Small fabricators who weld tanks, brackets and pipework in batches need a six-axis arc welding robot arm with a tilt-and-turn positioner. Their welders now turn the work by hand and stop in the middle of seams. We sell through dealers, whose fitters install the set and repair it on site, so motors and wiring must come out without stripping the arm. It is a middle-priced product, at 300 sets a year.

The arm stands on a shop floor among spatter and dust, and runs two shifts. The torch lead is 40 mm across and must not whip about or catch on the work. The trade's torch mounts centre on 55 mm, have a 45 mm passage and take six M4 on a 64 mm circle. Work is clamped with hardware for 12 mm T-slots to DIN 650. Welding current must stay out of bearings and encoders.

We are machine builders with our own machining and welding shops. Permanent metal moulds cannot be paid off at this volume, and we have one gantry mill for large pieces.

| Target | Value |
|---|---|
| Load at the tool face | 6 kg, centre up to 100 mm beyond it |
| Reach, base axis to wrist centre | at least 1,450 mm |
| Turn about the base | ±180° |
| Axis speeds, base to tool | 145, 105, 170, 440, 435, 520°/s |
| Repeatability at the wire | ±0.1 mm |
| Work on the positioner | 200 kg, centre up to 160 mm above the table, foot up to 500 mm across |
| Positioner motion | tilt ±90°, endless turn, both 70°/s |
| Table above the floor | at most 850 mm |
| Welding current | 350 A at 60% duty |
| Drive power | 7.3 kW |
| Mass without work | at most 750 kg |
| Sealing of the arm | IP65 |

# The design

**Reach and joint loads**

1. *Link lengths.* The shoulder stands 160 mm out from the base axis, the lower arm is 680 mm long, and the wrist lies 735 mm ahead of the elbow and 190 mm above it. Reach is 160 + 680 + √(190² + 735²) = 1,599 mm. Links that just made 1,450 mm would get there only with the arm straight, where it can no longer follow a path outward. These are still about 53° short of straight at that point.

2. *Height.* A welded riser of 600 mm puts the shoulder 1,010 mm above the floor, 245 mm over the table. A taller cast base would do the same, but needs a larger pattern and more iron.

3. *Drives.* Link masses are estimates: lower arm 35 kg, elbow with feeder 23, forearm 10, wrist 3. Stretched out level, J2 holds 9.81 × (35×0.34 + 23×0.75 + 10×1.18 + 3×1.46 + 6×1.64) = 540 N m.

| Axis | Static need, N m | Rated, N m | Motor rpm at full speed |
|---|---|---|---|
| J1 | 0 | 450 | 2,870 |
| J2 | 540 | 600 | 2,820 |
| J3 | 144 | 245 | 2,975 |
| J4 | 16 | 45 | 2,930 |
| J5 | 13 | 15 | 4,530 |
| J6 | 6 (load 100 mm off axis) | 10 | 3,220 |
| Tilt | 896 | 920 | 1,880 |
| Turn | 196 (work 100 mm off centre) | 450 | 1,390 |

J1 to J3 and both positioner axes use cycloidal reducers, which carry the links on their own bearings. J1's sees J2's peak of 1,500 N m plus 77 kg × 9.81 × 0.16 m, about 1,620 N m, against 1,764 allowed. Inertia forces come on top, so the controller limits J2's acceleration to keep the sum under 1,764.

**A path for the torch lead**

4. *Through the joints.* A lead slung outside on a boom is simpler, but swings wide at every wrist turn. Ours passes a 50 mm bore in J4, runs beside the forearm and drops through a 45 mm bore in J6. That leaves 5 and 2.5 mm all round. J6's flange fits the trade's mounts: 55 mm pilot, six M4 on 64 mm.

5. *J4 motor below.* A motor on the axis would block the bore. One behind it with a belt would stand where the wire feeder must line up with the bore. So the motor hangs under the elbow and drives through a 10 to 1 planetary gearbox and 18/72 bevel gears.

6. *One-sided forearm.* A fork would hold the wrist on both sides but box in the lead. The single beam leaves 37 mm between its face and the lead. Two 100 W motors inside drive J5 and J6 by belts; J5 has a hollow 50 to 1 strain wave unit, so J6's shaft can pass it.

**Play at the wire**

7. The wire tip lies 412 mm from the wrist centre along J6's axis, and 101 mm off it. One arcminute in J4 is therefore 0.12 mm, and two in J6 are 0.06 mm. J4's bevels are ground and shimmed. J6's output gear is split and sprung, so that it bears on both flanks of its pinion up to 2.2 N m. Crossed roller bearings carry both outputs.

**A full circle, with cables**

8. *Moving stop.* A 27 mm dog against a fixed 28 mm post at 200 mm radius costs about 16° of turn. Here the dog swings a lever onto one of two buffers, and J1 stops at ±182°.

9. *Hollow base drive.* Nine lines rise through a PTFE-lined tube in J1's reducer. They lie in a loop in the base, so that some 600 mm of them share the twist. J4's lines hang in a free loop behind its motor.

**Weight where it counts**

10. Base, turret and lower arm are iron. The lower arm is a hollow ductile casting with 7 mm walls. Even with J2's whole 1,500 N m at the upper cable hole, its nominal stress is about 1,500,000 / 53,700 = 28 MPa. The hole's edge can triple that to 84 MPa; ductile iron endures some 180. From the elbow outward the castings are A356, because 8 kg more at the elbow would use up J2's spare torque.

**Turning 200 kg**

11. *Two pedestals.* A one-sided positioner gives freer access, but puts all bending on one frame, and its reducer has no way through for cables. With two pedestals the idle trunnion is hollow and carries them. Its self-aligning bearing floats, and its journal shifts 1.5 mm each way before it is dowelled, so the reducer alone places the cradle.

12. *Table height over the tilt axis.* The 600 mm plate is wider than the gap between the pedestals, so it must pass over their heads. With its face 205 mm out, its underside clears the 158 mm drive head by 18 mm. Tilt torque is 200 × 9.81 × 0.365 = 716 N m, plus about 180 for the empty table.

13. *Shared drive.* The table turns on J1's reducer, pinion and cable tube, which doubles their number to 600 a year, and has the same motor as J1 and J2.

**Current kept out of bearings**

14. Laminate plates and bushes insulate feeder, torch, table and current pickup from the frames. The supply lead is 95 mm², and the return 70 mm² through a 400 A rotary pickup. The insulation is to be measured on the first set.

**Making**

- Castings: sand moulds with cores, as patterns pay at 300 a year. Shapes have draft, and only seats, holes and joint faces are machined.
- Riser, pedestals, cradle: laser-cut plate, flat bar and sawn tube, welded. The reducer's seat is faced and bored after welding.
- Shafts, rings, adapters: turned. Seal tracks are hardened and ground.
- Gears of J6 and motor pinions: hobbed and case-hardened.
- Faceplate: plasma-cut from 35 mm plate and faced on both sides to 29 mm, with six 12 mm T-slots to DIN 650.
- Bought: motors with brakes and absolute encoders, reducers, bevels, bearings, belts, connectors, feeder, torch.

**Assembly and service**

- Turret, J1 reducer and base are joined first, then bolted to the riser. J2, lower arm, elbow, forearm and wrist follow.
- Elbow and wrist are built on the bench, where the bevels are shimmed and the split gear is wound.
- The arm's loom parts at a plug beside J3, so a dealer can change either half.
- The motors of J1 to J4 unbolt from outside; those of J5 and J6 lie behind one side cover. Each takes its brake with it, and arm or table would then drop on the fitter. So three 16 mm pins of tempered 42CrMo4 go out with each set, and lock J2 and the tilt first. J2's pin slides through a boss on the turret, and the arm's stop block comes down on it 30° forward. There 540 N m press with 540 / 0.109 = 5.0 kN and bend the pin to about 155 MPa, while it yields at some 900. The other two go in behind the idle pedestal's lid and lock the tilt at every 30°. Its 896 N m put 896 / (2 × 0.065) = 6.9 kN on each, which bends them less, as they cross a gap of only 6 mm. The idle saddle's four M12 hold 4 × 72 kN × 0.12 × 42 mm = 1,450 N m by friction if they are class 12.9; class 8.8 would hold only 850, so the parts list must name the class and hard washers. J3 needs no pin: with the lower arm upright, the forearm is let down onto its front stop, where 144 / 0.097 = 1.5 kN rest on a buffer made for 9 kN. J4 to J6 are first turned until their loads hang at rest. If a motor is dead, a hoist carries the load while the brake is freed to bring the axis to its lock. The turn's motor may come off only with the table level, where its 196 N m are gone.
- Pins or marks set the zero of each axis.

**Check**

| Target | Verdict |
|---|---|
| 6 kg at 100 mm | not shown: on estimated masses, 540 of 600 N m at J2 and 13 of 15 at J5, they have only about 10% in hand, and the cables' weight and stiffness take part of it; both must be measured, and the drive enlarged if they take it all |
| Reach | met, 1,599 mm |
| Base turn | met, stops at ±182°; the stop is too weak for a stretched arm at full speed, and larger buffers must still leave ±180° free |
| Arm speeds | ratios suffice; J5 and J6 run above their motors' rated speed (100 W at 0.32 N m is 3,000 rpm), so torque there is to be tested |
| ±0.1 mm | to be tested |
| 200 kg, 160 mm | not shown: the estimate for work centred on the table, 896 of 920 N m, leaves only 3% in hand; table and cradle must be weighed, or a stronger tilt motor chosen |
| 500 mm foot | met, 600 mm plate; the clamps' heels then overhang the rim by about 6 mm |
| Positioner motion | met; tilt stops at ±93°, and the motors stay below their rated 2,000 and 3,000 rpm |
| Table height | met, 765 mm |
| 350 A | leads and pickup sized for it; heating to be tested |
| 7.3 kW | nameplates add up to 7.6 kW; running load to be tested; the controller caps the drives' sum at 7.3 kW, which may slow moves of all axes at once |
| 750 kg | met on estimate, 659 kg |
| IP65 | to be tested; the positioner's cradle is open below |
| Two shifts | not shown; the lives of reducers, bearings, belts and torch lead must be worked out from a duty cycle |
| Price | not costed; parts and hours must be priced before release |

Weak spots: with the torch lead fitted, J5 is held to ±90°. Only weight and spring return J4's cable loop, so it needs an endurance run. A stretched arm at full speed brings about 240 J to J1's buffers, and they miss that: J3's end buffer takes 50 J in 21 cm³, so the 37 cm³ of one of J1's take roughly 90 J. If they give way it swings on into whoever stands there, so before release the stop must be resized for at least that energy plus what J1's rotor, gears and a motor still driving add, and proven with the arm stretched, at full speed and with 6 kg on. The kind and size of buffer, the strength of lever and pivot, and the room for them have still to be worked out; the model still has the stop that is not yet resized. J2's buffers fall short too: the arm stretched back brings 0.5 × 53 × 1.83² = 89 J, and their 14 cm³ take roughly 34. They must be enlarged as well, and the tilt's worked out with 200 kg on. Reducer and bearing sizes must be checked against the suppliers' drawings before the patterns are made.

design.py (build123d, millimetres) builds the pieces and their assembly, and ends with product, the parts list, where each made piece names the folder of its shop programs. Part 1 of 6:

FILE: design.py
"""Six-axis hollow-wrist arc welding robot on its riser, with a tilt-and-turn positioner."""
import math
from bisect import bisect
from functools import cache
from itertools import accumulate
from typing import NamedTuple

from build123d import *


# ---------------------------------------------------------------- Standards and ways to state a size
PITCH = {3: 0.5, 4: 0.7, 5: 0.8, 6: 1, 8: 1.25, 10: 1.5, 12: 1.75, 16: 2, 20: 1.5, 25: 1.5}  # ISO 261; M20 and M25 are gland threads
CLEAR = {3: 3.4, 4: 4.5, 5: 5.5, 6: 6.6, 8: 9, 10: 11, 12: 13.5, 16: 17.5}  # ISO 273 medium
HEAD = {3: 5.5, 4: 7, 5: 8.5, 6: 10, 8: 13, 10: 16, 12: 18, 16: 24}  # ISO 4762
SINK = {3: 6, 4: 8, 5: 10, 6: 11, 8: 14, 10: 18, 12: 20, 16: 30}
SOCKET = {3: 2.5, 4: 3, 5: 4, 6: 5, 8: 6, 10: 8, 12: 10, 16: 14}
KEY = {14: (5, 2), 19: (6, 2.5), 22: (6, 2.5)}  # DIN 6885: width, height over the shaft
PLAY, WIDE_PLAY = 0.06, 0.12  # a pilot is so much under its bore; the second holds from 100 across
PRESS, WIDE_PRESS, SEAL_PRESS = 0.005, 0.02, 0.3  # interference of a small ball bearing's rings (k5, M7), of a large one's (m5, N7), and of rubber
LEAD = 0.5  # lead-in of bores and pilots
EDGE_BREAK, BRUSHED_BREAK = 0.5, 0.3  # milled and brushed, on the cut edges that a hand or a cable meets
DRAFT = 1.5
GASKET, GASKET_GAP = 1, 0.85  # lids, caps, fittings, motors and reducers without a gasket go on with liquid sealant, which is not drawn
PLUG_M, PLUG_L = 8, 8  # grease plugs
PLUG_BOSS = [(0, -5), (13, -5), (10, 0), (0, 0)]
GROMMET_LIP, HOSE_D = 3, 6
SHIM_T = 0.5  # as drawn; each shim is picked at assembly, in steps of 0.01, for the play of its bevel pair
WASHER = {4: (4.3, 9, 0.8), 5: (5.3, 10, 1), 6: (6.4, 12, 1.6), 8: (8.4, 16, 1.6), 10: (10.5, 20, 2), 12: (13, 24, 2.5)}  # ISO 7089
NIP = 0.05  # the seat of a clamped bearing ring is so much shallower than the ring is wide
LAMINATE_T, COLLAR_T, BUSH_HOLE = 3, 2, {6: 9, 12: 15}  # plates and screw bushes that keep the welding current off the frames
LOCK_PIN = 16  # the fitter's loose pins, which hold J2 and the tilt while their motors are off
ZERO_PIN, ZERO_MARK = 6, 3  # with its axis at zero, a pin passes two reamed holes, or the two pins of a gauge enter two marks
PIN_OVER, PIN_SLIP, PIN_AIR = 0.01, 0.05, 0.2  # hardened m6 dowels are pressed into one piece, slip into the other, and lie shut in between two floors
UP = (Align.CENTER, Align.CENTER, Align.MIN)
MIDDLE = [(0, 0)]
WAYS = {"+X": ((0, 1, 0), (1, 0, 0)), "-X": ((0, -1, 0), (-1, 0, 0)), "+Y": ((-1, 0, 0), (0, 1, 0)),
        "-Y": ((1, 0, 0), (0, -1, 0)), "+Z": ((1, 0, 0), (0, 0, 1)), "-Z": ((1, 0, 0), (0, 0, -1))}


def facing(way, x=0, y=0, z=0):
    """The plane through a point that looks along an axis."""
    return Plane((x, y, z), *WAYS[way])


def top(z):
    return facing("+Z", z=z)


def under(z):
    return facing("-Z", z=z)


def on(plane, x=0, y=0, z=0, turn=0, over=False):
    """A plane set off from another, turned about its normal, or turned over."""
    return Plane(plane.location * Pos(x, y, z) * Rot(0, 0, turn) * Rot(0, 180 * over, 0))


def polar(r, angle):
    return r * math.cos(math.radians(angle)), r * math.sin(math.radians(angle))


def ring(circle, count, start=0):
    return [polar(circle / 2, start + 360 * k / count) for k in range(count)]


def corners(w, h):
    return [(w / 2, h / 2), (-w / 2, h / 2), (-w / 2, -h / 2), (w / 2, -h / 2)]


def flipped(spots):
    """The same places, seen from below."""
    return [(x, -y) for x, y in spots]


def steps(*rows):
    """One side of a turned profile from (diameter, from, to) rows."""
    return [(d / 2, z) for d, *ends in rows for z in ends]


def pilot(bore):
    return bore - (PLAY if bore < 100 else WIDE_PLAY)


def broken(profile, edge=LEAD):
    """A turned profile, given anticlockwise, with its square outside corners chamfered."""
    out = []
    for a, b, c in zip(profile[-1:] + profile, profile, profile[1:] + profile[:1]):
        u, v = Vector(b) - Vector(a), Vector(c) - Vector(b)
        if b[0] > 0 and u.normalized().cross(v.normalized()).Z > 0.99 and min(u.length, v.length) > 2.2 * edge:
            out += [(p.X, p.Y) for p in (Vector(b) - u.normalized() * edge, Vector(b) + v.normalized() * edge)]
        else:
            out.append(b)
    return out


class Holes(NamedTuple):
    """Like holes that go into a face. With a thread depth, d is the thread's size; lead is the mouth's chamfer."""
    face: Plane
    spots: list
    d: float
    depth: float
    thread: float = 0
    lead: float = 0
    through: bool = False


def seat(face, d, depth):
    return Holes(face, MIDDLE, d, depth, lead=LEAD)


def drilled(face, spots, d, depth):
    return Holes(face, spots, d, depth, through=True)


def tapped_through(face, spots, m, depth):
    return Holes(face, spots, m, depth, depth, through=True)


def zero_mark(face):
    return Holes(face.offset(1), MIDDLE, ZERO_MARK, 4.5)


class Bolts(NamedTuple):
    """Cap screws that clamp a thickness (grip) onto a tapped face."""
    face: Plane
    spots: list
    m: int
    grip: float
    length: int

    def tapped(self, face=None):
        thread = math.ceil(self.length - self.grip + 1.5 * PITCH[self.m])
        return Holes(face or self.face, self.spots, self.m, thread + math.ceil(2 * PITCH[self.m]), thread)

    def tapped_through(self, thickness, face=None):
        return tapped_through(face or self.face, self.spots, self.m, thickness)

    def clear(self, face=None, depth=None):
        return drilled(face or self.face.offset(self.grip), self.spots, CLEAR[self.m], depth or self.grip)

    def sunk(self, depth, face=None):
        return Holes(face or self.face.offset(self.grip + depth), self.spots, SINK[self.m], depth)


class Servo(NamedTuple):
    frame: int
    stator: int
    brake: int
    encoder: int
    spigot: int
    spigot_h: float
    circle: int
    m: int
    flange: int
    shaft: int
    shaft_l: int
    socket: int
    fins: int = 0

    def bolts(self, face, length):
        """face: the pad that the motor stands on."""
        return Bolts(face, ring(self.circle, 4, 45), self.m, self.flange, length)


class Reducer(NamedTuple):
    flange: int
    flange_t: int
    circle: int
    m: int
    body: int
    depth: int
    out_h: int
    out_d: int
    out_circle: int
    out_n: int
    out_m: int
    ratio: int
    count: int = 12

    def spots(self):
        return ring(self.circle, self.count, 180 / self.count)


class Bearing(NamedTuple):
    bore: int
    outer: int
    width: int
    track: int


class Bevel(NamedTuple):
    module: float
    pinion: int
    wheel: int
    width: int
    play: float


class Inlet(NamedTuple):
    """A rectangular heavy-duty connector, EN 175301-801: 113 long is size 16B, 93 is 10B."""
    spot: tuple
    length: int

    def bolts(self):
        return Bolts(on(top(SHEET_T), *self.spot), corners(self.length - 10, 32), 4, 4, 8)

    def opening(self):
        return self.length - 27, 35


# ---------------------------------------------------------------- Axes and pose
# In each link x runs along J2, -y forward and z up. Reach = J2_OUT + ARM_L + hypot(J4_UP, FOREARM_L) = 1,599.
RISER_H, J2_OUT, J2_UP, ARM_L, J4_UP, FOREARM_L, FLANGE_OUT = 600, 160, 410, 680, 190, 735, 100
POSE = {"J1": -6.9, "J2": 20, "J3": 2.5, "J4": 0, "J5": 69, "J6": 0, "tilt": 0, "turn": 13}
RANGE = {"J1": (-180, 180), "J2": (-60, 140), "J3": (-155, 80), "J4": (-170, 170), "J5": (-180, 180), "J6": (-360, 360),
         "tilt": (-90, 90)}  # the table turns without end
# These are the ranges of the bare arm: with the torch cable in, the controller holds J5 within 90 each way, and it keeps the arm off the positioner
STAND_AT, STAND_TURN, TILT_H, TABLE_UP = (-50, -1026), 5, 560, 205

BASE = Pos(0, 0, RISER_H)
TURRET = BASE * Rot(0, 0, POSE["J1"])
ARM = TURRET * Pos(0, -J2_OUT, J2_UP) * Rot(POSE["J2"], 0, 0)
ELBOW = ARM * Pos(0, 0, ARM_L) * Rot(POSE["J3"], 0, 0)
FOREARM = ELBOW * Pos(0, 0, J4_UP) * Rot(0, POSE["J4"], 0)
WRIST = FOREARM * Pos(0, -FOREARM_L, 0) * Rot(POSE["J5"], 0, 0)
HAND = WRIST * facing("-Y").location * Rot(0, 0, POSE["J6"])  # z runs from the wrist centre to the torch
STAND = Pos(*STAND_AT, TILT_H) * Rot(0, 0, STAND_TURN)
CRADLE = STAND * Rot(POSE["tilt"], 0, 0)
TABLE = CRADLE * Pos(0, 0, TABLE_UP) * Rot(0, 0, POSE["turn"])

# ---------------------------------------------------------------- Drive units, their ratings
# The motors have the usual flanges. The reducers are the trade's sizes 60N (J2), 25N (J3), 110E (tilt) and 50C (J1 and table); the crossed roller bearings are sizes 9016 and 7008
SERVO_130 = Servo(frame=130, stator=150, brake=45, encoder=40, spigot=110, spigot_h=5, circle=145, m=8, flange=12, shaft=22, shaft_l=55, socket=23)
SERVO_TILT = SERVO_130._replace(stator=165, fins=6)
SERVO_80 = Servo(frame=80, stator=115, brake=40, encoder=30, spigot=70, spigot_h=3, circle=90, m=5, flange=8, shaft=19, shaft_l=35, socket=17)
SERVO_60 = Servo(frame=60, stator=88, brake=34, encoder=30, spigot=50, spigot_h=3, circle=70, m=4, flange=8, shaft=14, shaft_l=30, socket=17)
SERVO_40 = Servo(frame=40, stator=48, brake=24, encoder=17, spigot=30, spigot_h=2.5, circle=46, m=3, flange=5, shaft=8, shaft_l=25, socket=12)
SOCKET_FLANGE_T = 3
SIGNAL_SOCKET = 12  # thread of an encoder's socket; that of the power socket goes with the frame, so that no plug fits both
J2_UNIT = Reducer(flange=183, flange_t=16, circle=172, m=6, body=160, depth=38, out_h=31, out_d=140, out_circle=90, out_n=8, out_m=12, ratio=161, count=18)
J3_UNIT = Reducer(flange=133, flange_t=14, circle=123, m=5, body=113, depth=35, out_h=27, out_d=94, out_circle=72, out_n=8, out_m=8, ratio=105, count=16)
J2_POCKET, J3_POCKET = J2_UNIT.flange + 1, J3_UNIT.flange + 1
TILT_UNIT = Reducer(flange=244, flange_t=28, circle=226, m=8, body=204, depth=45, out_h=33, out_d=200, out_circle=180, out_n=12, out_m=10, ratio=161)
J5_UNIT = Reducer(flange=90, flange_t=6, circle=81, m=3, body=70, depth=13, out_h=13, out_d=60, out_circle=44, out_n=8, out_m=4, ratio=50)
# Hollow cycloidal reducer of J1 and of the table, measured from the face of its case
HOLLOW_D, HOLLOW_H, HOLLOW_PILOT, CARRIER_D, CARRIER_H, CARRIER_BORE, HOLLOW_RATIO = 222, 63, 182, 176, 68, 66, 31.5
CENTRE_MODULE, CENTRE_TEETH, PINION_TEETH, CENTRE_FROM, CENTRE_TO = 2, 83, 22, 14, 32
CENTRE_DISTANCE = CENTRE_MODULE * (CENTRE_TEETH + PINION_TEETH) / 2
BACKLASH = 0.05  # off the teeth of each spur gear
PINION_W, PINION_L, PINION_HUB, PINION_Z = 22, 44, 36, 12
PINION = broken(steps((CENTRE_MODULE * (PINION_TEETH + 2), 0, PINION_W), (PINION_HUB, PINION_W, PINION_L), (SERVO_130.shaft, PINION_L, 0)))
PINION_CUTS = [tapped_through(facing("+Y", 0, PINION_HUB / 2, 34), MIDDLE, 6, 9)]
TUBE_D, TUBE_BORE, TUBE_FLANGE, TUBE_FLANGE_T, TUBE_L, TUBE_AIR = 55, 50, 72, 4, 137, 0.2  # the flange is bonded to the carrier and stays off the floor of its recess
CABLE_TUBE = broken(steps((TUBE_FLANGE - PLAY, TUBE_AIR, TUBE_FLANGE_T), (TUBE_D, TUBE_FLANGE_T, TUBE_L), (TUBE_BORE, TUBE_L, TUBE_AIR)), 1)
TUBE_SEAL = (TUBE_D, 72, 8)  # DIN 3760
LINER_BORE, LINER_L, ROOF_GROMMET_L = 49, 141.8, 16  # the lines slide in a greased liner between the base's grommet and the cable entry
DECK_R, DECK_H, PAD_H, PAD_W, GEAR_ROOM_H, PINION_ROOM, PINION_FLOOR, TUBE_ROOM = 125, 60, 66, 136, 42, 58, 8, TUBE_D + 6
PORT_H, PORT_DIMPLE, PORT_SPOTS = 56, 24, [polar(66, 135), polar(66, 225)]  # grease in and out


def deck_bolts(deck):
    """Screws of the reducer's case and of the motor on a gear deck."""
    return Bolts(on(deck, over=True), ring(204, 8, 22.5), 8, 36, 50), SERVO_130.bolts(on(deck, CENTRE_DISTANCE, 0, PAD_H), 25)


def deck_ports(deck):
    return tapped_through(deck.offset(PORT_H), PORT_SPOTS, PLUG_M, PORT_H - GEAR_ROOM_H)


def deck_cuts(deck, height):
    case, motor = deck_bolts(deck)
    return [seat(case.face, HOLLOW_PILOT, 6), case.tapped(), seat(motor.face, SERVO_130.spigot, 6), Holes(motor.face, MIDDLE, PINION_ROOM, PAD_H - PINION_FLOOR),
            motor.tapped(), seat(deck.offset(height), TUBE_SEAL[1], 12), drilled(deck.offset(height), MIDDLE, TUBE_ROOM, height - GEAR_ROOM_H)]


# ---------------------------------------------------------------- Cable ways
# Over their jackets: the harness, whose seven leads pack into 17.6; the welding lead, 95 mm2, which gives off 18 W a metre at 350 A and 60%; the positioner's return, 70 mm2
HARNESS_D, WELDING_D, RETURN_D, EARTH_D = 20, 19, 17, 3
# Lanes in the J1 tube, in the lower arm's grommets, in the forearm's entry and in the idle trunnion: x, y and diameter of each line
J1_LANES = {"J1 power": (9.5, 16, 9), "J1 encoder": (19, 6, 6), "J2 power": (6, -18, 9), "J2 encoder": (18, -8, 6), "harness": (-11, -8, HARNESS_D), "welding": (-7, 12, WELDING_D),
            "gas": (9, 5, HOSE_D), "air 1": (12, -2, HOSE_D), "air 2": (4, -5, HOSE_D)}
ARM_LANES = {line: (x, y, J1_LANES[line][2]) for line, x, y in (("harness", -10, -3), ("welding", 10.5, -3), ("gas", 7.5, 15), ("air 1", 0, 17), ("air 2", -7.5, 15))}
J4_LANES = {**{line: (*spot, HOSE_D) for line, spot in zip(("J5", "J6", "air 1", "air 2"), corners(7, 7))}, "earth": (0, 0, EARTH_D)}
TRUNNION_LANES = {"turn power": (8, 5, 9), "turn encoder": (8, -5, 6), "return": (-6, 0, RETURN_D)}

# ---------------------------------------------------------------- Riser and base
PLATE_T, FOOT_W, ANCHOR_SPAN, ANCHOR_HOLE = 20, 500, 420, 22
FOOT_ANCHORS = Holes(top(PLATE_T), corners(ANCHOR_SPAN, ANCHOR_SPAN), ANCHOR_HOLE, PLATE_T, lead=EDGE_BREAK, through=True)
COLUMN_W, COLUMN_WALL, GUSSET_W, GUSSET_H, GUSSET_T = 250, 8, 110, 200, 8
BASE_W, BASE_CORNER, BASE_T, BASE_H, BASE_R0, BASE_R1, BASE_WALL, BASE_ROOF = 320, 25, 25, 195, 128, 113, 12, 170
BOX_W, BOX_Y, WINDOW_W, WINDOW_H, PANEL_Z = 200, 158, 154, 116, 105  # connector box
DECK = on(top(260), turn=45)
CARRIER_Z = DECK.origin.Z - CARRIER_H
BASE_BOLTS = Bolts(top(0), corners(270, 270), 16, 24, 40)
CARRIER_BOLTS = Bolts(under(CARRIER_Z), ring(140, 8), 12, 21, 40)
PANEL_W, PANEL_H, SHEET_T = 184, 146, 3
BOX_FACE = facing("+Y", 0, BOX_Y, PANEL_Z)
PANEL = BOX_FACE.offset(GASKET_GAP)
PANEL_BOLTS = Bolts(BOX_FACE, corners(PANEL_W - 15, PANEL_H - 15) + ring(PANEL_H - 15, 2, 90), 5, SHEET_T + GASKET_GAP, 12)
POWER_INLET, SIGNAL_INLET, WELDING_INLET, INLET_D, INLET_L = Inlet((-21, -36), 113), Inlet((-31, 36), 93), (57, -38), 25, 16
HOSE_INLETS, UNION_D, EARTH_AT, EARTH_M, LUG_PALM = {"gas": (22, 0), "air 1": (-22, 0), "air 2": (0, 0)}, 12, (-62, 0), 5, 1.7
ROOF_HOLE, ENTRY_D, ENTRY_FLOOR, ENTRY_H, GLAND_M = 56, 76, 8, 18, 25
ENTRY_BOLTS = Bolts(DECK.offset(DECK_H), [(0, -46), (0, 46)], 5, 6, 14)
BOND_FACE_D, BOND_FACE_DEPTH = 24, 0.5


def bond(face):
    """A frame's own earth point: a spot face that stays bare, and the screw that clamps a lug onto it."""
    return Holes(face, [(5, 0)], BOND_FACE_D, BOND_FACE_DEPTH), Bolts(face.offset(-BOND_FACE_DEPTH), MIDDLE, EARTH_M, LUG_PALM + WASHER[EARTH_M][2], 12)


BASE_BOND_FACE, BASE_BOND = bond(facing("-Z", 24, 70, BASE_ROOF))
BOARD_W, BOARD_H, BOARD_T, BOARD_AT, STANDOFF_H = 64, 36, 1.6, (52, 21), 10
BOARD_HOLES = corners(BOARD_W - 10, BOARD_H - 10)
BOARD = on(top(-STANDOFF_H), *BOARD_AT, turn=90, over=True)
BOARD_BOLTS = Bolts(BOARD, BOARD_HOLES, 3, BOARD_T, 6)
BATTERY_BOLTS = Bolts(on(top(SHEET_T), *BOARD_AT, turn=90), [(-35, 0), (35, 0)], 3, 3, 6)
# The clip squeezes a slit rubber insert onto each line; from there they lie loose round the inside of the base, and twist with J1 over 600 of their length
CLIP_BORE, CLIP_REACH, CLIP_W = 50, 35, 17
CLIP_LOOP = facing("+Y", -CLIP_REACH, 0, CLIP_BORE / 2 + 3)
CLIP_BOLTS = Bolts(on(under(96), *polar(101, -157.5), turn=-157.5), MIDDLE, 6, 2, 12)
J1_ZERO_AT = [polar(115, 135)]
BASE_ZERO = Holes(top(BASE_H), J1_ZERO_AT, ZERO_PIN, 12)
STOP_PLATE_BOLTS = Bolts(top(BASE_H), [(-78, 106), (-48, 122), (48, 122), (78, 106)], 16, PLATE_T, 40)
DOWEL_D, DOWEL_L, DOWELS = 8, 30, [(-144, 70), (144, 70)]
BASE_DOWELS, RISER_DOWELS = (drilled(top(t), DOWELS, DOWEL_D, t) for t in (BASE_T, PLATE_T))
BASE_CUTS = [BASE_BOLTS.sunk(3), BASE_BOLTS.clear(), seat(top(BASE_H), CARRIER_D, BASE_H - CARRIER_Z), seat(top(CARRIER_Z), TUBE_FLANGE, TUBE_FLANGE_T),
             drilled(top(CARRIER_Z), MIDDLE, ROOF_HOLE, CARRIER_Z - BASE_ROOF), CARRIER_BOLTS.sunk(2), CARRIER_BOLTS.clear(top(CARRIER_Z)), STOP_PLATE_BOLTS.tapped(), PANEL_BOLTS.tapped()]
RISER_TOP_CUTS = [BASE_BOLTS.tapped_through(PLATE_T, top(PLATE_T))]
PANEL_CUTS = [tapped_through(BATTERY_BOLTS.face, BOARD_HOLES + BATTERY_BOLTS.spots, 3, SHEET_T), *(inlet.bolts().tapped_through(SHEET_T) for inlet in (POWER_INLET, SIGNAL_INLET))]

# ---------------------------------------------------------------- Turret
DRUM_R, DRUM_FROM, DRUM_TO, J2_PAD_W, J2_PAD_X, J2_SEAT_X = 97, -116, -12, 136, 8, -90
J2_AXIS = facing("+X", 0, -J2_OUT, J2_UP)
J2_SEAT, J2_PAD = facing("-X", J2_SEAT_X, -J2_OUT, J2_UP), J2_AXIS.offset(J2_PAD_X)
TURRET_WEB = [(-222, 350), (-192, 290), (-100, 272), (-54, 290), (-54, 428), (-84, 454)]  # y, z
WEB_CORE_AT, WEB_CORE_D, WEB_CORE_TO = (-84, 326), 32, -30  # lightening pocket
STOP_DOG = [(-224, 352), (-204, 292), (-200, 244), (-182, 244), (-168, 280), (-110, 280), (-110, 352)]
DOG_FROM, DOG_TO, LUG_XS, LUG_T, LUG_Z, LUG_R, WEB_POCKET_XS = -22, 5, (-90, -30), 18, 516, 16, (-84, -44)
LUG_Y = 14 - J2_OUT
LUG_RIB, LUG_RIB_T = [(-24, 470), (4, 470), (4, 486), (-24, 509)], 12  # x, z
# The dog takes the post of a lever behind the base and swings it onto one of two buffers, which stops J1 at 182 either way
LEVER_L, LEVER_R, LEVER_TIP_R, LEVER_T, LEVER_WEB, LEVER_SWING, LEVER_AIR, PIVOT_D, PIVOT_L = 62, 26, 14, 41, 26, 34, 0.2, 34, 42
LEVER_AT, LEVER_TAPER = (-(DOG_FROM + DOG_TO) / 2, 140), math.degrees(math.asin((LEVER_R - LEVER_TIP_R) / LEVER_L))
LEVER_BOSSES = [(LEVER_R, 0), (LEVER_TIP_R, LEVER_L)]  # hub and post; the dog passes over the web between them
J1_BUFFER_D, J1_BUFFER_L, J1_BUFFER_OUT, STOP_PLATE_YS = 50, 24, 48, (87, 190)
J1_BUFFER_AT = Vector(LEVER_R + J1_BUFFER_D / 2, J1_BUFFER_OUT).rotate(Axis.Z, LEVER_TAPER - LEVER_SWING)
PIVOT_BOLTS = Bolts(on(top(BASE_H + PLATE_T), *LEVER_AT), MIDDLE, 16, 21, 40)
J1_STOP_BOLTS = Bolts(PIVOT_BOLTS.face, [(side * J1_BUFFER_AT.X, J1_BUFFER_AT.Y) for side in (1, -1)], 16, 6, 25)
STOP_PLATE_CUTS = [STOP_PLATE_BOLTS.clear(top(PLATE_T)), *(b.tapped_through(PLATE_T, on(top(PLATE_T), *LEVER_AT)) for b in (PIVOT_BOLTS, J1_STOP_BOLTS))]
STOP_PIVOT = broken(steps((PIVOT_D - 0.1, 0, PIVOT_L - 4), (PIVOT_D + 8, PIVOT_L - 4, PIVOT_L), (26, PIVOT_L, PIVOT_BOLTS.grip), (CLEAR[16], PIVOT_BOLTS.grip, 0)))
LEVER_CUTS = [Holes(top(LEVER_T), MIDDLE, PIVOT_D + 9, LEVER_T + 2 * LEVER_AIR + 4 - PIVOT_L), Holes(top(PIVOT_L - 4 - 2 * LEVER_AIR), MIDDLE, PIVOT_D, PIVOT_L - 4, lead=LEAD, through=True)]
LUG_EYES = [drilled(facing(way, x, LUG_Y, LUG_Z).offset(LUG_T / 2), MIDDLE, 12, LUG_T) for way, x in zip(("-X", "+X"), LUG_XS)]
J1_CASE_BOLTS, J1_MOTOR_BOLTS = deck_bolts(DECK)
J2_CASE_BOLTS = Bolts(J2_SEAT, J2_UNIT.spots(), J2_UNIT.m, J2_UNIT.flange_t, 30)
J2_MOTOR_BOLTS = SERVO_130.bolts(J2_PAD, 25)
STOP_R, STOP_FROM, STOP_TO, STOP_PAST, BUFFER_D, BUFFER_L = 109, -20, 50, 13, 40, 18  # angles run forward from the arm
J2_STOP_BOLTS = Bolts(facing("-X", DRUM_FROM, -J2_OUT, J2_UP),
                      [polar(STOP_R, 90 - a) for a in (RANGE["J2"][0] + STOP_FROM - STOP_PAST, RANGE["J2"][1] + STOP_TO + STOP_PAST)], 16, 2, 25)
J2_LOCK = drilled(J2_STOP_BOLTS.face, [polar(STOP_R, 90 - 30 - STOP_TO - 4.5)], LOCK_PIN, 60)  # the arm's block rests on the pin with J2 at 30
TURRET_PLUG = Plane(Pos(-62, -J2_OUT, J2_UP) * Rot(30, 0, 0) * Pos(0, 0, DRUM_R + 2))
J2_GROOVE = (30, 12, 5)  # cast in the reducer's seat, from the plug to the room behind the reducer: length, width, depth
J2_OUTLET = Holes(Plane(Pos(-30, -J2_OUT, J2_UP) * Rot(80, 0, 0) * Pos(0, 0, DRUM_R)), MIDDLE, PLUG_M, 22, 11, through=True)
TURRET_ZERO, TURRET_MARK = drilled(top(DECK.origin.Z + DECK_H), J1_ZERO_AT, ZERO_PIN, DECK_H), zero_mark(Plane(Pos(-108, -J2_OUT, J2_UP) * Rot(-45, 0, 0) * Pos(0, 0, DRUM_R)))
TURRET_CUTS = [*deck_cuts(DECK, DECK_H), Holes(J2_STOP_BOLTS.face, MIDDLE, J2_POCKET, J2_SEAT_X - DRUM_FROM), seat(J2_SEAT, J2_UNIT.body, J2_UNIT.depth + 2),
               J2_CASE_BOLTS.tapped(), J2_STOP_BOLTS.tapped(), seat(J2_PAD, SERVO_130.spigot, 7), J2_MOTOR_BOLTS.tapped()]
J2_WALL, J2_WALL_HOLE = (-16, -6), 44  # the wall between motor and reducer
J2_PASSAGES = drilled(J2_AXIS.offset(J2_WALL[1]), ring(76, 4, 45), 6.8, J2_WALL[1] - J2_WALL[0])
TURRET_PORTS = [deck_ports(DECK), Holes(TURRET_PLUG, MIDDLE, PLUG_M, 18, 11, through=True)]
J1_DRAIN = tapped_through(on(DECK, CENTRE_DISTANCE + 17, over=True), MIDDLE, PLUG_M, PINION_FLOOR)

# ---------------------------------------------------------------- Lower arm
# Rows: along the arm, outer and inner side, front and back, fullness of the section, parting
ARM_ROWS = [(-84, -213, -138, -84, 84, 6, 0), (126, -232, -140, -70, 70, 6, 0), (260, -242, -147, -62, 62, 6, 0), (388, -239, -150, -60, 60, 6, 0),
            (522, -218, -141, -60, 60, 6, 0), (623, -193, -127, -66, 66, 6, 0), (750, -178, -119, -70, 70, 6, 0)]
ARM_ENDS = dict(start=(83, "y"), end=(69, "y"), at=Plane((0, 0, 0), (0, 0, 1), (0, 1, 0)))
ARM_WALL, HUB_PILOT = 7, 3
J3_SEAT_X = -76
J2_OUT_X, J3_OUT_X = J2_SEAT_X - J2_UNIT.out_h, J3_SEAT_X - J3_UNIT.out_h
J2_OUT_BOLTS = Bolts(facing("-X", J2_OUT_X), ring(J2_UNIT.out_circle, J2_UNIT.out_n), J2_UNIT.out_m, 22, 40)
J3_OUT_BOLTS = Bolts(facing("-X", J3_OUT_X, 0, ARM_L), ring(J3_UNIT.out_circle, J3_UNIT.out_n), J3_UNIT.out_m, 18, 30)
J2_HUB_R, J3_HUB_R, J2_HATCH, J3_HATCH, HATCH_RIM = 80, 66, 114, 90, 11
J2_LID_BOLTS = Bolts(facing("-X", -199), ring(J2_HATCH + HATCH_RIM, 4, 45), 4, SHEET_T, 10)
J3_LID_BOLTS = Bolts(facing("-X", -166, 0, ARM_L), ring(J3_HATCH + HATCH_RIM, 4, 45), 4, SHEET_T, 10)
ARM_HUBS = [(J2_UNIT, J2_OUT_BOLTS, J2_LID_BOLTS, J2_HUB_R, J2_HATCH), (J3_UNIT, J3_OUT_BOLTS, J3_LID_BOLTS, J3_HUB_R, J3_HATCH)]
BLOCK_X, BLOCK_T, BLOCK_R0, BLOCK_R1, BLOCK_PAD_T = -137, 17, 84, 112, 22
BLOCK_BOLTS = Bolts(facing("+X", BLOCK_X), [polar(98, 90 + a) for a in (STOP_FROM + 14, STOP_TO - 14)], 8, 8, 20)
BLOCK_PIN, BLOCK_PINS = (10, 24), [polar(98, 90 + a) for a in (STOP_FROM + 28, STOP_TO - 28)]  # they take the blow
ARM_PIN_HOLES = Holes(BLOCK_BOLTS.face, BLOCK_PINS, BLOCK_PIN[0], BLOCK_PIN[1] / 2 + PIN_AIR)
BLOCK_PIN_HOLES = Holes(under(0), flipped(BLOCK_PINS), BLOCK_PIN[0] + PIN_SLIP, ARM_PIN_HOLES.depth)
ARM_MARKS = [zero_mark(Plane(Pos(-128, 0, 0) * Rot(-45, 0, 0) * Pos(0, 0, J2_HUB_R))), zero_mark(facing("+Y", -110, J3_HUB_R, ARM_L))]
ARM_BOSS_AT, ARM_BOSS = facing("-Y", -205, 0, 566), [(0, 0), (15, 0), (13, 46), (9, 52), (0, 52)]
J3_STOP_R, J3_BUFFER_D, J3_BUFFER_L, BUFFER_STUD = 97, 32, 36, 8
J3_STOP_AT = polar(J3_STOP_R, 220)
J3_STOP_BOLTS = Bolts(facing("+X", -120, 0, ARM_L), [J3_STOP_AT], 12, 24, 40)
ARM_CABLE_WAYS, ARM_CABLE_D, ARM_BACK_LEAN = [(-190, 61.8, 190), (-180, 56.3, 520)], 46, 3.5  # in the middle of the back wall
ARM_CABLE_HOLES = [drilled(facing("+Y", x, 70, z), MIDDLE, ARM_CABLE_D, 22) for x, _, z in ARM_CABLE_WAYS]
HUB_RELIEF_D, HUB_RELIEF = 40, 6
ARM_PORTS = [tapped_through(out.face.offset(out.grip + 2), MIDDLE, PLUG_M, out.grip + 2 - HUB_RELIEF) for out in (J2_OUT_BOLTS, J3_OUT_BOLTS)]
ARM_CUTS = [BLOCK_BOLTS.tapped(), J3_STOP_BOLTS.tapped()]
for unit, out, lid, _, hatch in ARM_HUBS:
    ARM_CUTS += [seat(on(out.face, z=-HUB_PILOT, over=True), unit.out_d, HUB_PILOT), out.sunk(12), out.clear(on(out.face, over=True)),
                 Holes(lid.face.offset(32), MIDDLE, hatch + 2 * HATCH_RIM + 2, 32), lid.tapped()]

# ---------------------------------------------------------------- Elbow
J4_AXIS = facing("+Y", z=J4_UP)
BELL_R, BELL_BACK, BELL_WAIST, NOSE_R, NOSE_FROM, NOSE_Y = 112, -70, (100, -120), 74.5, -168, -180
BELL_ROOM = [(0, -152), (56, -152), (56, -145), (71, -145), (78, -136), (92, -118), (100, -92), (92, -86), (92, BELL_BACK), (0, BELL_BACK)]
NECK_Y, NECK_R0, NECK_R1, NECK_FOOT_W, NECK_FROM, NECK_STEP, NECK_TO = -110, 62, 54, 126, 16, 52, 150
J3_DRUM_R, J3_DRUM_X, J3_PAD_W, J3_PAD_X = 77, -97, 88, 5
ELBOW_WEB, ELBOW_WEB_T = [(-110, 20), (0, 20), (0, 72), (-74, 72), (-74, 110), (-110, 110)], 52
# The J3 stop is a solid sector of the drum with a buffer on each end; the arm's post meets one 3 past either end of the range, and 44 J crush it at 8 kN
J3_SECTOR = [(70, -116), (113, -116), (113, -84), (J3_DRUM_R - 1, -50), (70, -50)]  # radius, x
J3_SECTOR_ANGLES, J3_END_BUFFER, J3_END_BUFFER_X = (36.5, 118.5), (30, 30), -100
J3_SECTOR_ENDS = [Plane(Rot(angle, 0, 0) * facing(way, J3_END_BUFFER_X, J3_STOP_R).offset(-J3_END_BUFFER[1] / 2).location) for angle, way in zip(J3_SECTOR_ANGLES, ("-Z", "+Z"))]
J3_END_THREADS = [Holes(face, MIDDLE, BUFFER_STUD, 20, 17) for face in J3_SECTOR_ENDS]
MARK_X, ELBOW_MARK_T, FOREARM_MARK_T = 85, 12, 26  # the two lugs that carry J4's zero marks
ELBOW_MARK, FOREARM_MARK = [(60, -179), (MARK_X, -179), (MARK_X, -166), (MARK_X + 2, -160), (104, -128), (96, -122), (60, -122)], [(60, -204), (74, -204), (MARK_X, -198), (MARK_X, -185), (60, -185)]
J4_ZERO, FOREARM_ZERO = zero_mark(facing("+X", MARK_X, -172, J4_UP)), zero_mark(facing("+X", MARK_X, -192))
J3_SEAT, J3_PAD = facing("-X", J3_SEAT_X), facing("+X", J3_PAD_X)
J3_CASE_BOLTS = Bolts(J3_SEAT, J3_UNIT.spots(), J3_UNIT.m, J3_UNIT.flange_t, 25)
J3_MOTOR_BOLTS = SERVO_80.bolts(J3_PAD, 20)
J4_BEARING, J4_BEVEL, J4_SEAT_Y = Bearing(90, 130, 16, 108), Bevel(2, 18, 72, 18, 0.01), -148
# The bearing goes in from behind, and a ring clamps it against a shoulder of the nose
J4_SEAT, J4_SHOULDER_BORE, J4_CLAMP_D, J4_CLAMP_T = J4_AXIS.offset(J4_SEAT_Y - NIP), 118, 149, 6
J4_CLAMP = broken(steps((J4_CLAMP_D, 0, J4_CLAMP_T), (J4_SHOULDER_BORE, J4_CLAMP_T, 0)))
J4_RING_BOLTS = Bolts(J4_SEAT, ring(140, 12, 15), 4, NIP + J4_CLAMP_T, 16)
NOSE_SEAL, REAR_SEAL, REAR_BEARING, SLIDING = (110, 135, 8), (56, 80, 8), (60, 78, 10), 0.02  # the play of a bearing ring that floats
GEARBOX = facing("+Z", 0, NECK_Y, 90)
GEARBOX_L, GEARBOX_FLANGE, GEARBOX_WELL, GEARBOX_PILOT, GEARBOX_SHAFT, GEARBOX_RATIO = 78, (90, 62, 12), (96, 68, 10), 50, 14, 10
GEARBOX_BOLTS = Bolts(on(GEARBOX, over=True), corners(76, 26), 5, 8, 16)
J4_MOTOR_BOLTS = SERVO_60.bolts(on(GEARBOX, z=-GEARBOX_L, over=True), 16)
COVER_H, COVER_WALL, COVER_PILOT, COVER_HUB = 28, 9, 188, 96
COVER_BOLTS = Bolts(J4_AXIS.offset(BELL_BACK), ring(203, 8, 22.5), 5, 16, 25)
SHELF_X, SHELF_T = NECK_FOOT_W / 2 - 1, 4
SHELF_BOLTS = Bolts(facing("+X", SHELF_X, -84, 42), [(-12, 0), (12, 0)], 5, SHELF_T, 12)
ELBOW_PLUG, NOSE_STEP, FOOT_PAD = Plane(Pos(0, -139, J4_UP + 94) * Rot(24, 0, 0)), 3, (60, 22, 3)
ELBOW_CUTS = [Holes(facing("-X", J3_DRUM_X), MIDDLE, J3_POCKET, J3_SEAT_X - J3_DRUM_X), seat(J3_SEAT, J3_UNIT.body, J3_UNIT.depth + 2), J3_CASE_BOLTS.tapped(),
              seat(J3_PAD, SERVO_80.spigot, 5), J3_MOTOR_BOLTS.tapped(), SHELF_BOLTS.tapped(),
              seat(facing("-Y", 0, NOSE_Y, J4_UP), NOSE_SEAL[1], 9), drilled(facing("-Y", 0, NOSE_Y + 9, J4_UP), MIDDLE, J4_SHOULDER_BORE, 8),
              Holes(J4_SEAT.offset(12), MIDDLE, J4_CLAMP_D + 1, 12), seat(J4_SEAT, J4_BEARING.outer, J4_BEARING.width - NIP), J4_RING_BOLTS.tapped(),
              seat(COVER_BOLTS.face, COVER_PILOT, 5), COVER_BOLTS.tapped()]
GEARBOX_BOSS, GEARBOX_BOSS_H, GEARBOX_LAND, O_RING, O_RING_ROOM = 14, 2, 61, 1.5, (54.4, 1.15)  # the gearbox seals on a land
GEARBOX_CUTS = [Holes(GEARBOX_BOLTS.face, MIDDLE, GEARBOX_PILOT, 8), Holes(GEARBOX_BOLTS.face, MIDDLE, *O_RING_ROOM), GEARBOX_BOLTS.tapped()]
J4_PINION_BACK, GEARBOX_COLLAR = 87, 20  # the pinion stands on a shim on the shaft's collar
COLLAR_H = J4_UP - J4_PINION_BACK - SHIM_T - GEARBOX.origin.Z
J3_WALL, J3_WALL_HOLE = (-16, -8), 35
J3_PASSAGES = drilled(facing("+X", J3_WALL[1]), ring(47, 4, 45), 5.5, J3_WALL[1] - J3_WALL[0])
ELBOW_PORTS = [Holes(ELBOW_PLUG, MIDDLE, PLUG_M, 19, 11, through=True)]
J3_OUTLET = Holes(Plane(Pos(-25, J3_DRUM_R - 7, 0) * Rot(0, 0, -22) * facing("+Y").location), MIDDLE, PLUG_M, 22, 11, through=True)
J4_OUTLET = tapped_through(top(COVER_H), [(-50, -50)], PLUG_M, COVER_WALL)  # in the cover
ELBOW_ZERO = zero_mark(facing("+Y", -86, J3_DRUM_R))
# The J4 shaft, from the bearing's rear face backward
J4_BORE, GUIDE_D, GEAR_SEAT, GEAR_BORE, GEAR_WEB, J4_SHAFT_D, J4_SHAFT_L, J4_SPIGOT = 50, 54, 56, 66, 10, 98, 108, 6
J4_SHOULDER = GEAR_SEAT - SHIM_T
J4_SHAFT = broken(steps((J4_BEARING.bore - SLIDING, -J4_SPIGOT, 0), (J4_SHAFT_D, 0, J4_SHOULDER), (GEAR_BORE - SLIDING, J4_SHOULDER, 76), (REAR_BEARING[0] + WIDE_PRESS, 76, 88),
                        (REAR_SEAL[0], 88, J4_SHAFT_L), (J4_BORE, J4_SHAFT_L, -J4_SPIGOT)))
HUB_Y = J4_SEAT_Y - J4_BEARING.width
HUB_END, ROOT_CIRCLE, J4_SHAFT_FACE = HUB_Y + J4_SPIGOT, 77, facing("+Y", y=J4_SEAT_Y)
ROOT_BOLTS = Bolts(facing("+Y", y=HUB_END), ring(ROOT_CIRCLE, 12, 15), 5, J4_SEAT_Y - HUB_END + GEAR_SEAT + GEAR_WEB, 90)  # they clamp the inner ring between shaft and hub
# Two screws hold the wheel on the shaft until the forearm is on, and two pins line up the holes of all three
WHEEL_BOLTS = Bolts(J4_SHAFT_FACE.offset(J4_SHOULDER), ring(ROOT_CIRCLE, 2), 5, SHIM_T + GEAR_WEB, 20)
SMALL_PIN, ROOT_PIN, PIN_DEPTH, J4_PIN_AT = (4, 16), (4, 20), 8 + PIN_AIR, [(0, ROOT_CIRCLE / 2)]
J4_SHAFT_PINS = [Holes(face, J4_PIN_AT, SMALL_PIN[0], PIN_DEPTH) for face in (top(J4_SHOULDER), on(top(-J4_SPIGOT), over=True))]


def wheel_holes(z, depth):
    return [ROOT_BOLTS.clear(top(z), depth), WHEEL_BOLTS.clear(top(z), depth), drilled(top(z), J4_PIN_AT, SMALL_PIN[0], depth)]


J4_SHAFT_CUTS = [ROOT_BOLTS.clear(under(-J4_SPIGOT), J4_SPIGOT + J4_SHOULDER), WHEEL_BOLTS.tapped(top(J4_SHOULDER))]
# Wire feeder and its bracket
FEEDER_BRACKET_BOLTS = Bolts(COVER_BOLTS.face.offset(COVER_H), [(-28, -58), (28, -58)], 6, 4, 16)
FEEDER_BRACKET = dict(width=84, leg=47, shelf=160, t=4)
FEEDER_Z, FEEDER_Y = J4_UP - 86, 58
FEEDER_SHELF_Z, FEEDER_FOOT = FEEDER_Z - LAMINATE_T - FEEDER_BRACKET["t"], (60, 110, 6, [(-8, 0)])
FEEDER_CURRENT, FEEDER_GAS = facing("+Y", -20, 70, 52), facing("+Y", 8, 66, 36)
FEEDER_BOLTS = Bolts(facing("-Z", 0, FEEDER_Y, FEEDER_Z), [(14, -40), (14, 30), (-28, -40)], 6, LAMINATE_T + FEEDER_BRACKET["t"] + COLLAR_T + WASHER[6][2], 20)
COVER_CUTS = [COVER_BOLTS.sunk(COVER_H - COVER_BOLTS.grip, top(COVER_H)), COVER_BOLTS.clear(top(COVER_BOLTS.grip)), FEEDER_BRACKET_BOLTS.tapped(top(COVER_H)),
              seat(top(COVER_H), REAR_SEAL[1], 8.5), seat(under(-4), REAR_BEARING[1] + SLIDING, 12.5)]  # the bearing floats 0.5 off its shoulder
HARNESS_BRACKET = dict(width=52, leg=32, shelf=88, t=SHELF_T)
SHELF_Z, CONDUIT_AT, UNIONS_AT = 20, (0, 62), [(-11, 26), (11, 26)]
# The harness parts at the bracket: circular connector, shell size 22. Without its split backshell the plug passes the J1 tube and the arm's holes; the upper loom drops into a slot
SHELL_D, SHELL_H, SHELL_FLANGE, COUPLING_D, BACKSHELL_L, LOOM_SLOT = 32, 16, 36.5, 38, 42, 20
RECEPTACLE_BOLTS = Bolts(on(top(SHELF_T), *CONDUIT_AT), corners(29.4, 29.4), 3, 2.5, 8)
# The eye through which J4 draws its lines out of their hanging loop: a slippery bush, flared both ways. It lies clear of the side cover's sweep
GUIDE_T, GUIDE_EYE, GUIDE_HOLE, EYE_BORE, EYE_L, EYE_FLARE = 3, (-62, -208), 44, 30, 24, 18
GUIDE_OUTLINE = [(4, -148), (-50, -148), (-90, -192), (-90, -236), (-34, -236), (-34, -186), (4, -172)]
GUIDE_BOLTS = Bolts(under(NECK_FROM), flipped([(-36, -159), (-8, -159)]), 5, GUIDE_T, 12)

# ---------------------------------------------------------------- Forearm
SIDE_X, BEAM_X, RELIEF_X, ROOT_R, BEAM_H, TIP_R, RELIEF_R, FOREARM_WALL = -114, -57, -75, 72, 60, 65, 92, 5.5
ROOT_BACK, CREASE_Y, WAIST_Y, SCOOP_Y, SCOOP_R = -196, -280, -610, -268, 58
FOREARM_PLAN = [(SIDE_X, -202), (SIDE_X, -820), (BEAM_X, -820), (BEAM_X, -345), (80, -266), (80, ROOT_BACK), (-70, ROOT_BACK)]
ROOM_BACK, ROOM_FRONT, ROOM_FLOOR, J5_WALL_X, MOTOR_X, MOTOR_Z = -208, -260, -66, -96, -95, 45
COLLAR_R, COLLAR_FROM, COLLAR_TO = 76, -204, NOSE_Y - 2
TRACK_BORE, TRACK_PRESS = 100, 0.08  # the front seal runs on a hardened ring
SEAL_RING = broken(steps((NOSE_SEAL[0], 0, HUB_Y - 1 - COLLAR_TO), (TRACK_BORE, HUB_Y - 1 - COLLAR_TO, 0)), 1)
FOREARM_HUB = [(TRACK_BORE + TRACK_PRESS, COLLAR_TO, HUB_Y - 1), (J4_SHAFT_D, HUB_Y - 1, HUB_Y), (J4_BEARING.bore - SLIDING, HUB_Y, HUB_END)]
MOUTH_D, MOUTH_Y, RIB_Y = 98, SCOOP_Y - 3, -367  # the boss round the torch cable, and the rib across the beam's recess
GUIDE_L = HUB_END + 3 - MOUTH_Y
GUIDE_COLLAR = 60  # caught between the forearm's hub and the J4 shaft
GUIDE_TUBE = broken(steps((GUIDE_D + 0.1, 0, GUIDE_L - 3), (GUIDE_COLLAR, GUIDE_L - 3, GUIDE_L), (J4_BORE, GUIDE_L, 0)))
J5_SEAT = facing("+X", -85, -FOREARM_L)
J5_CASE_BOLTS = Bolts(J5_SEAT, J5_UNIT.spots(), J5_UNIT.m, J5_UNIT.flange_t, 12)
J5_INPUT_L, J5_INPUT_D, J5_BORE, J5_PILOT = 18, 32, 19, 26
# HTD 3M belts: teeth of the motor's pulley, of the driven pulley and of the belt; side of the motor; x of the pulleys' inner flange
BELT_PITCH, BELT_W, BELT_BACK, BELT_LAND, BELT_TOOTH, PULLEY_W, PULLEY_HUB = 3, 6, 0.8, 0.38, 1.1, 9, 7
BELTS = {"J5": (32, 40, 371, 1, -101), "J6": (18, 72, 380, -1, -111)}


def pitch_radius(teeth):
    return teeth * BELT_PITCH / (2 * math.pi)


def belt_span(axis):
    """The distance between the pulleys at which a belt is taut, and the angle of its runs."""
    small, large, teeth, *_ = BELTS[axis]
    r1, r2, span = pitch_radius(small), pitch_radius(large), teeth * BELT_PITCH / 2
    for _ in range(6):
        a = math.asin((r1 - r2) / span)
        span = (teeth * BELT_PITCH - r1 * (math.pi + 2 * a) - r2 * (math.pi - 2 * a)) / (2 * math.cos(a))
    return span, a


def wrist_motor(axis):
    """The plane of a wrist motor's flange."""
    return facing("-X", MOTOR_X, math.sqrt(belt_span(axis)[0] ** 2 - MOTOR_Z ** 2) - FOREARM_L, BELTS[axis][3] * MOTOR_Z)


# Each motor's plate bridges two milled seats of the casting, which take its heat; it slides 4 forward to let its belt on, and 1 back
MOTOR_Y, MOTOR_PLATE_T, PLATE_SLIDE = -234.5, 5, (-4, 1)
MOTOR_PLATE, PLATE_SLOTS = [(-23.5, -38), (-8, -38), (10, -23), (47, -23), (47, 20), (-23.5, 20)], [(37, 2.5), (37, -9), (-16, -30)]  # forward and outward from the motor

MOTOR_BOSSES = [(24, 56, [(37, 50), (37, -50)]), (24, 45, [(-22, 0)])]  # length, width, places; the seats stand 2 over them
MOTOR_SEATS = [(22, 39, [(37, 42.5), (37, -42.5)]), (12, 14, [(-17, 15), (-17, -15)])]
MOTOR_PLATE_BOLTS = Bolts(facing("-X", MOTOR_X, MOTOR_Y), [(x, side * (MOTOR_Z + y)) for side in (1, -1) for x, y in PLATE_SLOTS], 4, MOTOR_PLATE_T + WASHER[4][2], 16)
WRIST_MOTOR_BOLTS = SERVO_40.bolts(under(0), 10)
MOTOR_PLATE_CUTS = [WRIST_MOTOR_BOLTS.tapped_through(MOTOR_PLATE_T, top(MOTOR_PLATE_T))]
SIDE_COVER_H, SIDE_COVER_WALL, SIDE_RIM = 15, 5, 5.5
SIDE_SCREWS = [(209, 0), *[(y, s * z) for y, z in ((330, 65), (460, 59.5), (590, 54), (715, 57.5)) for s in (1, -1)], (793, 0)]
SIDE_BOLTS = Bolts(facing("-X", SIDE_X), SIDE_SCREWS, 4, 7 + GASKET_GAP, 16)
HOOD_FACE, OUTLET_FACE, OUTLETS, OUTLET_TAIL = facing("-Z", -86, -305, -80), facing("-Z", -78, -416, -71), [(0, -12), (0, 12)], 20
HOOD, HOOD_FLANGE, HOOD_WINDOW = (31, 44, 18), 50, (26, 32, 4)  # the wrist motors' plugs pass the window
HOOD_MOUTH, HOOD_BOLTS = on(facing("+Y", 0, -HOOD[1] / 2, 8.5), turn=180), Bolts(HOOD_FACE, corners(40, 28), 4, 5, 12)
HOOD_BOSS_D, HOOD_BOSS_H = 9, 16  # bosses inside the wall keep the rear pair of these holes blind
BOND_BOSS = facing("-X", ROOM_FLOOR - 12, -384, 36)
FOREARM_BOND_FACE, FOREARM_BOND = bond(on(BOND_BOSS, turn=180))
FOREARM_CUTS = [Holes(facing("+X", RELIEF_X, -FOREARM_L), MIDDLE, J5_UNIT.flange + 2, RELIEF_X - J5_SEAT.origin.X), seat(J5_SEAT, J5_UNIT.body, 12), J5_CASE_BOLTS.tapped_through(J5_SEAT.origin.X - J5_WALL_X),
                MOTOR_PLATE_BOLTS.tapped(), FOREARM_BOND_FACE, FOREARM_BOND.tapped(), SIDE_BOLTS.tapped(), ROOT_BOLTS.tapped(), Holes(ROOT_BOLTS.face, MIDDLE, GUIDE_D, HUB_END - MOUTH_Y, lead=LEAD, through=True)]
FIXTURE_HOLES = tapped_through(facing("+X", BEAM_X - 3), [(-356, -40), (-356, 40), (-606, 32)], PLUG_M, BEAM_X - 3 - ROOM_FLOOR)  # plugged flush
TIP_PORT = tapped_through(facing("+Z", -101, -FOREARM_L, TIP_R), MIDDLE, PLUG_M, 8)
TIP_PLUGS = Holes(facing("+X", RELIEF_X, -FOREARM_L), [polar(58.5, angle) for angle in (26, 70)], PLUG_M, 13, 10)
CLIP_HOLES = Holes(facing("+Z", -92, -645, BEAM_H + 1.5), ring(20, 2), 3, 5.5, 4.5)  # for a user's hose clip
CLIP_RIB, CLIP_RIB_D, CLIP_RIB_X = CLIP_HOLES.face.offset(-3).origin, 12, -108  # a rib inside the wall keeps these holes blind
FOREARM_PORTS = [HOOD_BOLTS.tapped(), TIP_PLUGS, CLIP_HOLES, FOREARM_ZERO,
                 tapped_through(OUTLET_FACE, OUTLETS, 5, 12), TIP_PORT, zero_mark(facing("-Z", RELIEF_X - 4, -FOREARM_L, -TIP_R))]
FOREARM_PIN = Holes(ROOT_BOLTS.face, J4_PIN_AT, ROOT_PIN[0], PIN_DEPTH)

# ---------------------------------------------------------------- Wrist, its gears
WRIST_X, CHEEK_X, CHEEK_R, RING_R, RING_FROM, RING_TO = J5_SEAT.origin.X + J5_UNIT.out_h, -33, 38, 52, 42, 75
J6_BEVEL, J6_MODULE, J6_PINION, J6_WHEEL, J6_BEARING, J6_BORE, J6_SEAL = Bevel(1, 15, 30, 6, 0.02), 1, 17, 79, Bearing(70, 86, 8, 77), 45, (50, 60, 5)
OFFSET_X = -J6_MODULE * (J6_PINION + J6_WHEEL) / 2
J6_GEAR_ROOM, BEVEL_ROOM, BEVEL_FLOOR, CAP_D, CAP_T = 84, 54, -65, 70, 5
BEARING_698, BEARING_6800, OFFSET_BEARINGS = (8, 19, 6), (10, 19, 5), (29, 48)
OFFSET_AXIS = facing("-Y", OFFSET_X)
WRIST_BOLTS = Bolts(facing("+X", WRIST_X), ring(J5_UNIT.out_circle, J5_UNIT.out_n, 180)[1:], 4, BEVEL_FLOOR - WRIST_X, 14)
CAP_BOLTS = Bolts(facing("+X", CHEEK_X), ring(62, 4, 45), 3, 2, 8)
# The J6 bearing is clamped in a turned seat, which stands on the housing's milled face and is centred in the gear room
J6_ROOM_FROM, J6_BEARING_FROM, J6_SHOULDER_BORE, J6_CLAMP_T = 51, RING_TO + 4, 80, 3
J6_BEARING_TO = J6_BEARING_FROM + J6_BEARING.width
J6_SEAT = broken(steps((J6_GEAR_ROOM - SLIDING, RING_TO - 3, RING_TO), (2 * RING_R, RING_TO, J6_BEARING_TO - NIP), (J6_BEARING.outer, J6_BEARING_TO - NIP, J6_BEARING_FROM),
                       (J6_SHOULDER_BORE, J6_BEARING_FROM, RING_TO - 3)), 0.3)
J6_CLAMP = broken(steps((2 * RING_R, 0, J6_CLAMP_T), (J6_SHOULDER_BORE, J6_CLAMP_T, 0)), 0.3)
J6_RING_BOLTS = Bolts(facing("-Y", y=-RING_TO), ring(95, 16, 180 + 180 / 16)[1:-1], 3, J6_BEARING_TO + J6_CLAMP_T - RING_TO, 25)  # none over the pinion
J6_SEAT_CUTS = [J6_RING_BOLTS.clear(top(J6_BEARING_TO), J6_BEARING_TO - RING_TO)]
LID_T, LID_W, LID_SUNK = 1.5, 34, 1.7  # the pinion lid lies in a recess, on sealant, and the bearing's seat passes over it
PINION_LID_BOLTS = Bolts(J6_RING_BOLTS.face.offset(-LID_SUNK), [(-64, -11), (-64, 11)], 3, LID_T, 8)
WRIST_PLUG = facing("+Y", -50, CHEEK_R)
SPACER_D, SPACER_L = 18.8, OFFSET_BEARINGS[1] - OFFSET_BEARINGS[0] - BEARING_6800[2]
SPACER_THREAD = tapped_through(facing("-X", WRIST_X, SPACER_L / 2 - OFFSET_BEARINGS[1]), MIDDLE, 4, 15)  # its screw takes the bevel wheel's thrust
WRIST_CUTS = [seat(CAP_BOLTS.face, BEVEL_ROOM, CHEEK_X - BEVEL_FLOOR), CAP_BOLTS.tapped(), WRIST_BOLTS.clear(),
              drilled(facing("-X", WRIST_X - 7), MIDDLE, 17.5, 14), seat(facing("-X", WRIST_X - 7), BEARING_698[1] - PRESS, BEARING_698[2]),
              seat(J6_RING_BOLTS.face, J6_GEAR_ROOM, RING_TO - J6_ROOM_FROM), seat(facing("-Y", y=-J6_ROOM_FROM), J6_SEAL[1], 6), drilled(facing("-Y", y=6 - J6_ROOM_FROM), MIDDLE, 52, 3),
              drilled(OFFSET_AXIS.offset(RING_TO), MIDDLE, 16, RING_TO - 24), Holes(OFFSET_AXIS.offset(RING_TO), MIDDLE, 23, RING_TO - 53), seat(OFFSET_AXIS.offset(53), BEARING_6800[1] - PRESS, 24 + SHIM_T),
              J6_RING_BOLTS.tapped(), PINION_LID_BOLTS.tapped()]
WRIST_PORTS = [tapped_through(WRIST_PLUG, MIDDLE, PLUG_M, 15)]
WRIST_OUTLETS = [tapped_through(facing("+Z", -50, -16, CHEEK_R), MIDDLE, PLUG_M, 20), tapped_through(facing("-Z", 0, -J6_ROOM_FROM - 7, -RING_R), MIDDLE, PLUG_M, 11)]
WRIST_PASSAGE = drilled(facing("-Y", y=-J6_ROOM_FROM), [(-38, 10)], 4, 27)  # for grease, between the two gear rooms
J6_MARK = -45
WRIST_MARKS = [zero_mark(facing("-Z", WRIST_X + 3, 0, -RING_R)), zero_mark(Plane(facing("-Y").location * Rot(0, 0, J6_MARK) * facing("+X", RING_R, 0, 68).location))]
WRIST_CAP = broken([*steps((BEVEL_ROOM - PLAY, -2, 0), (CAP_D, 0, CAP_T)), (0, CAP_T), (0, 2), *steps((BEVEL_ROOM - 6, 2, -2))])
CAP_CUTS = [CAP_BOLTS.sunk(CAP_T - CAP_BOLTS.grip, top(CAP_T)), CAP_BOLTS.clear(top(CAP_BOLTS.grip))]
# Shafts and gears are measured from the axis that they cross
J6_INPUT_TAIL = BEARING_698[0] - 0.01  # g5: it slides into the lightly loaded bearing in the J5 wave generator, up to its shoulder
J6_INPUT_SHAFT = broken([(0, 58), *steps((6, 58, 73), (BEARING_698[0] + PRESS, 73, 79), (10, 79, 97), (J6_INPUT_TAIL, 97, 120)), (0, 120)], 0.3)
# The J6 gear is split: its thin half is wound one tooth against three springs, 2.2 N m, so that the two halves bear on both flanks of the pinion
SPLIT_FROM, J6_TEETH_FROM, J6_TEETH_TO, SPLIT_BORE = 57, 61, 71, 52
SPLIT_TURN = math.degrees(2 * BACKLASH / (J6_MODULE * J6_WHEEL))
SPRING_D, SPRING_WIRE, SPRING_COILS, SPRING_FREE, SPRING_L, SPRING_R, SPRING_ANGLES = 4, 0.7, 7, 12.5, 10, 31, (0, 120, 240)
POCKET_W, POCKET_CUTTER = SPRING_D + 0.2, 3
CIRCLIP_GROOVE, CIRCLIP_SLOT, CIRCLIP_T = 49, 2.15, 2  # DIN 471
SPLIT_GEAR = broken(steps((J6_MODULE * (J6_WHEEL + 2), SPLIT_FROM, J6_TEETH_FROM), (SPLIT_BORE, J6_TEETH_FROM, SPLIT_FROM)))
J6_PINION_FROM, J6_PINION_TO = SPLIT_FROM - 1, J6_TEETH_TO + 0.5
J6_PINION_SHAFT = broken([(0, 7), *steps((8, 7, 21), (BEARING_6800[0] + 2 * PRESS, 21, 53), (12, 53, J6_PINION_FROM), (J6_MODULE * (J6_PINION + 2), J6_PINION_FROM, J6_PINION_TO)),
                          (0, J6_PINION_TO)], 0.3)
BEARING_SPACER = broken(steps((SPACER_D, 0, SPACER_L), (14, SPACER_L, 0)), 0.3)
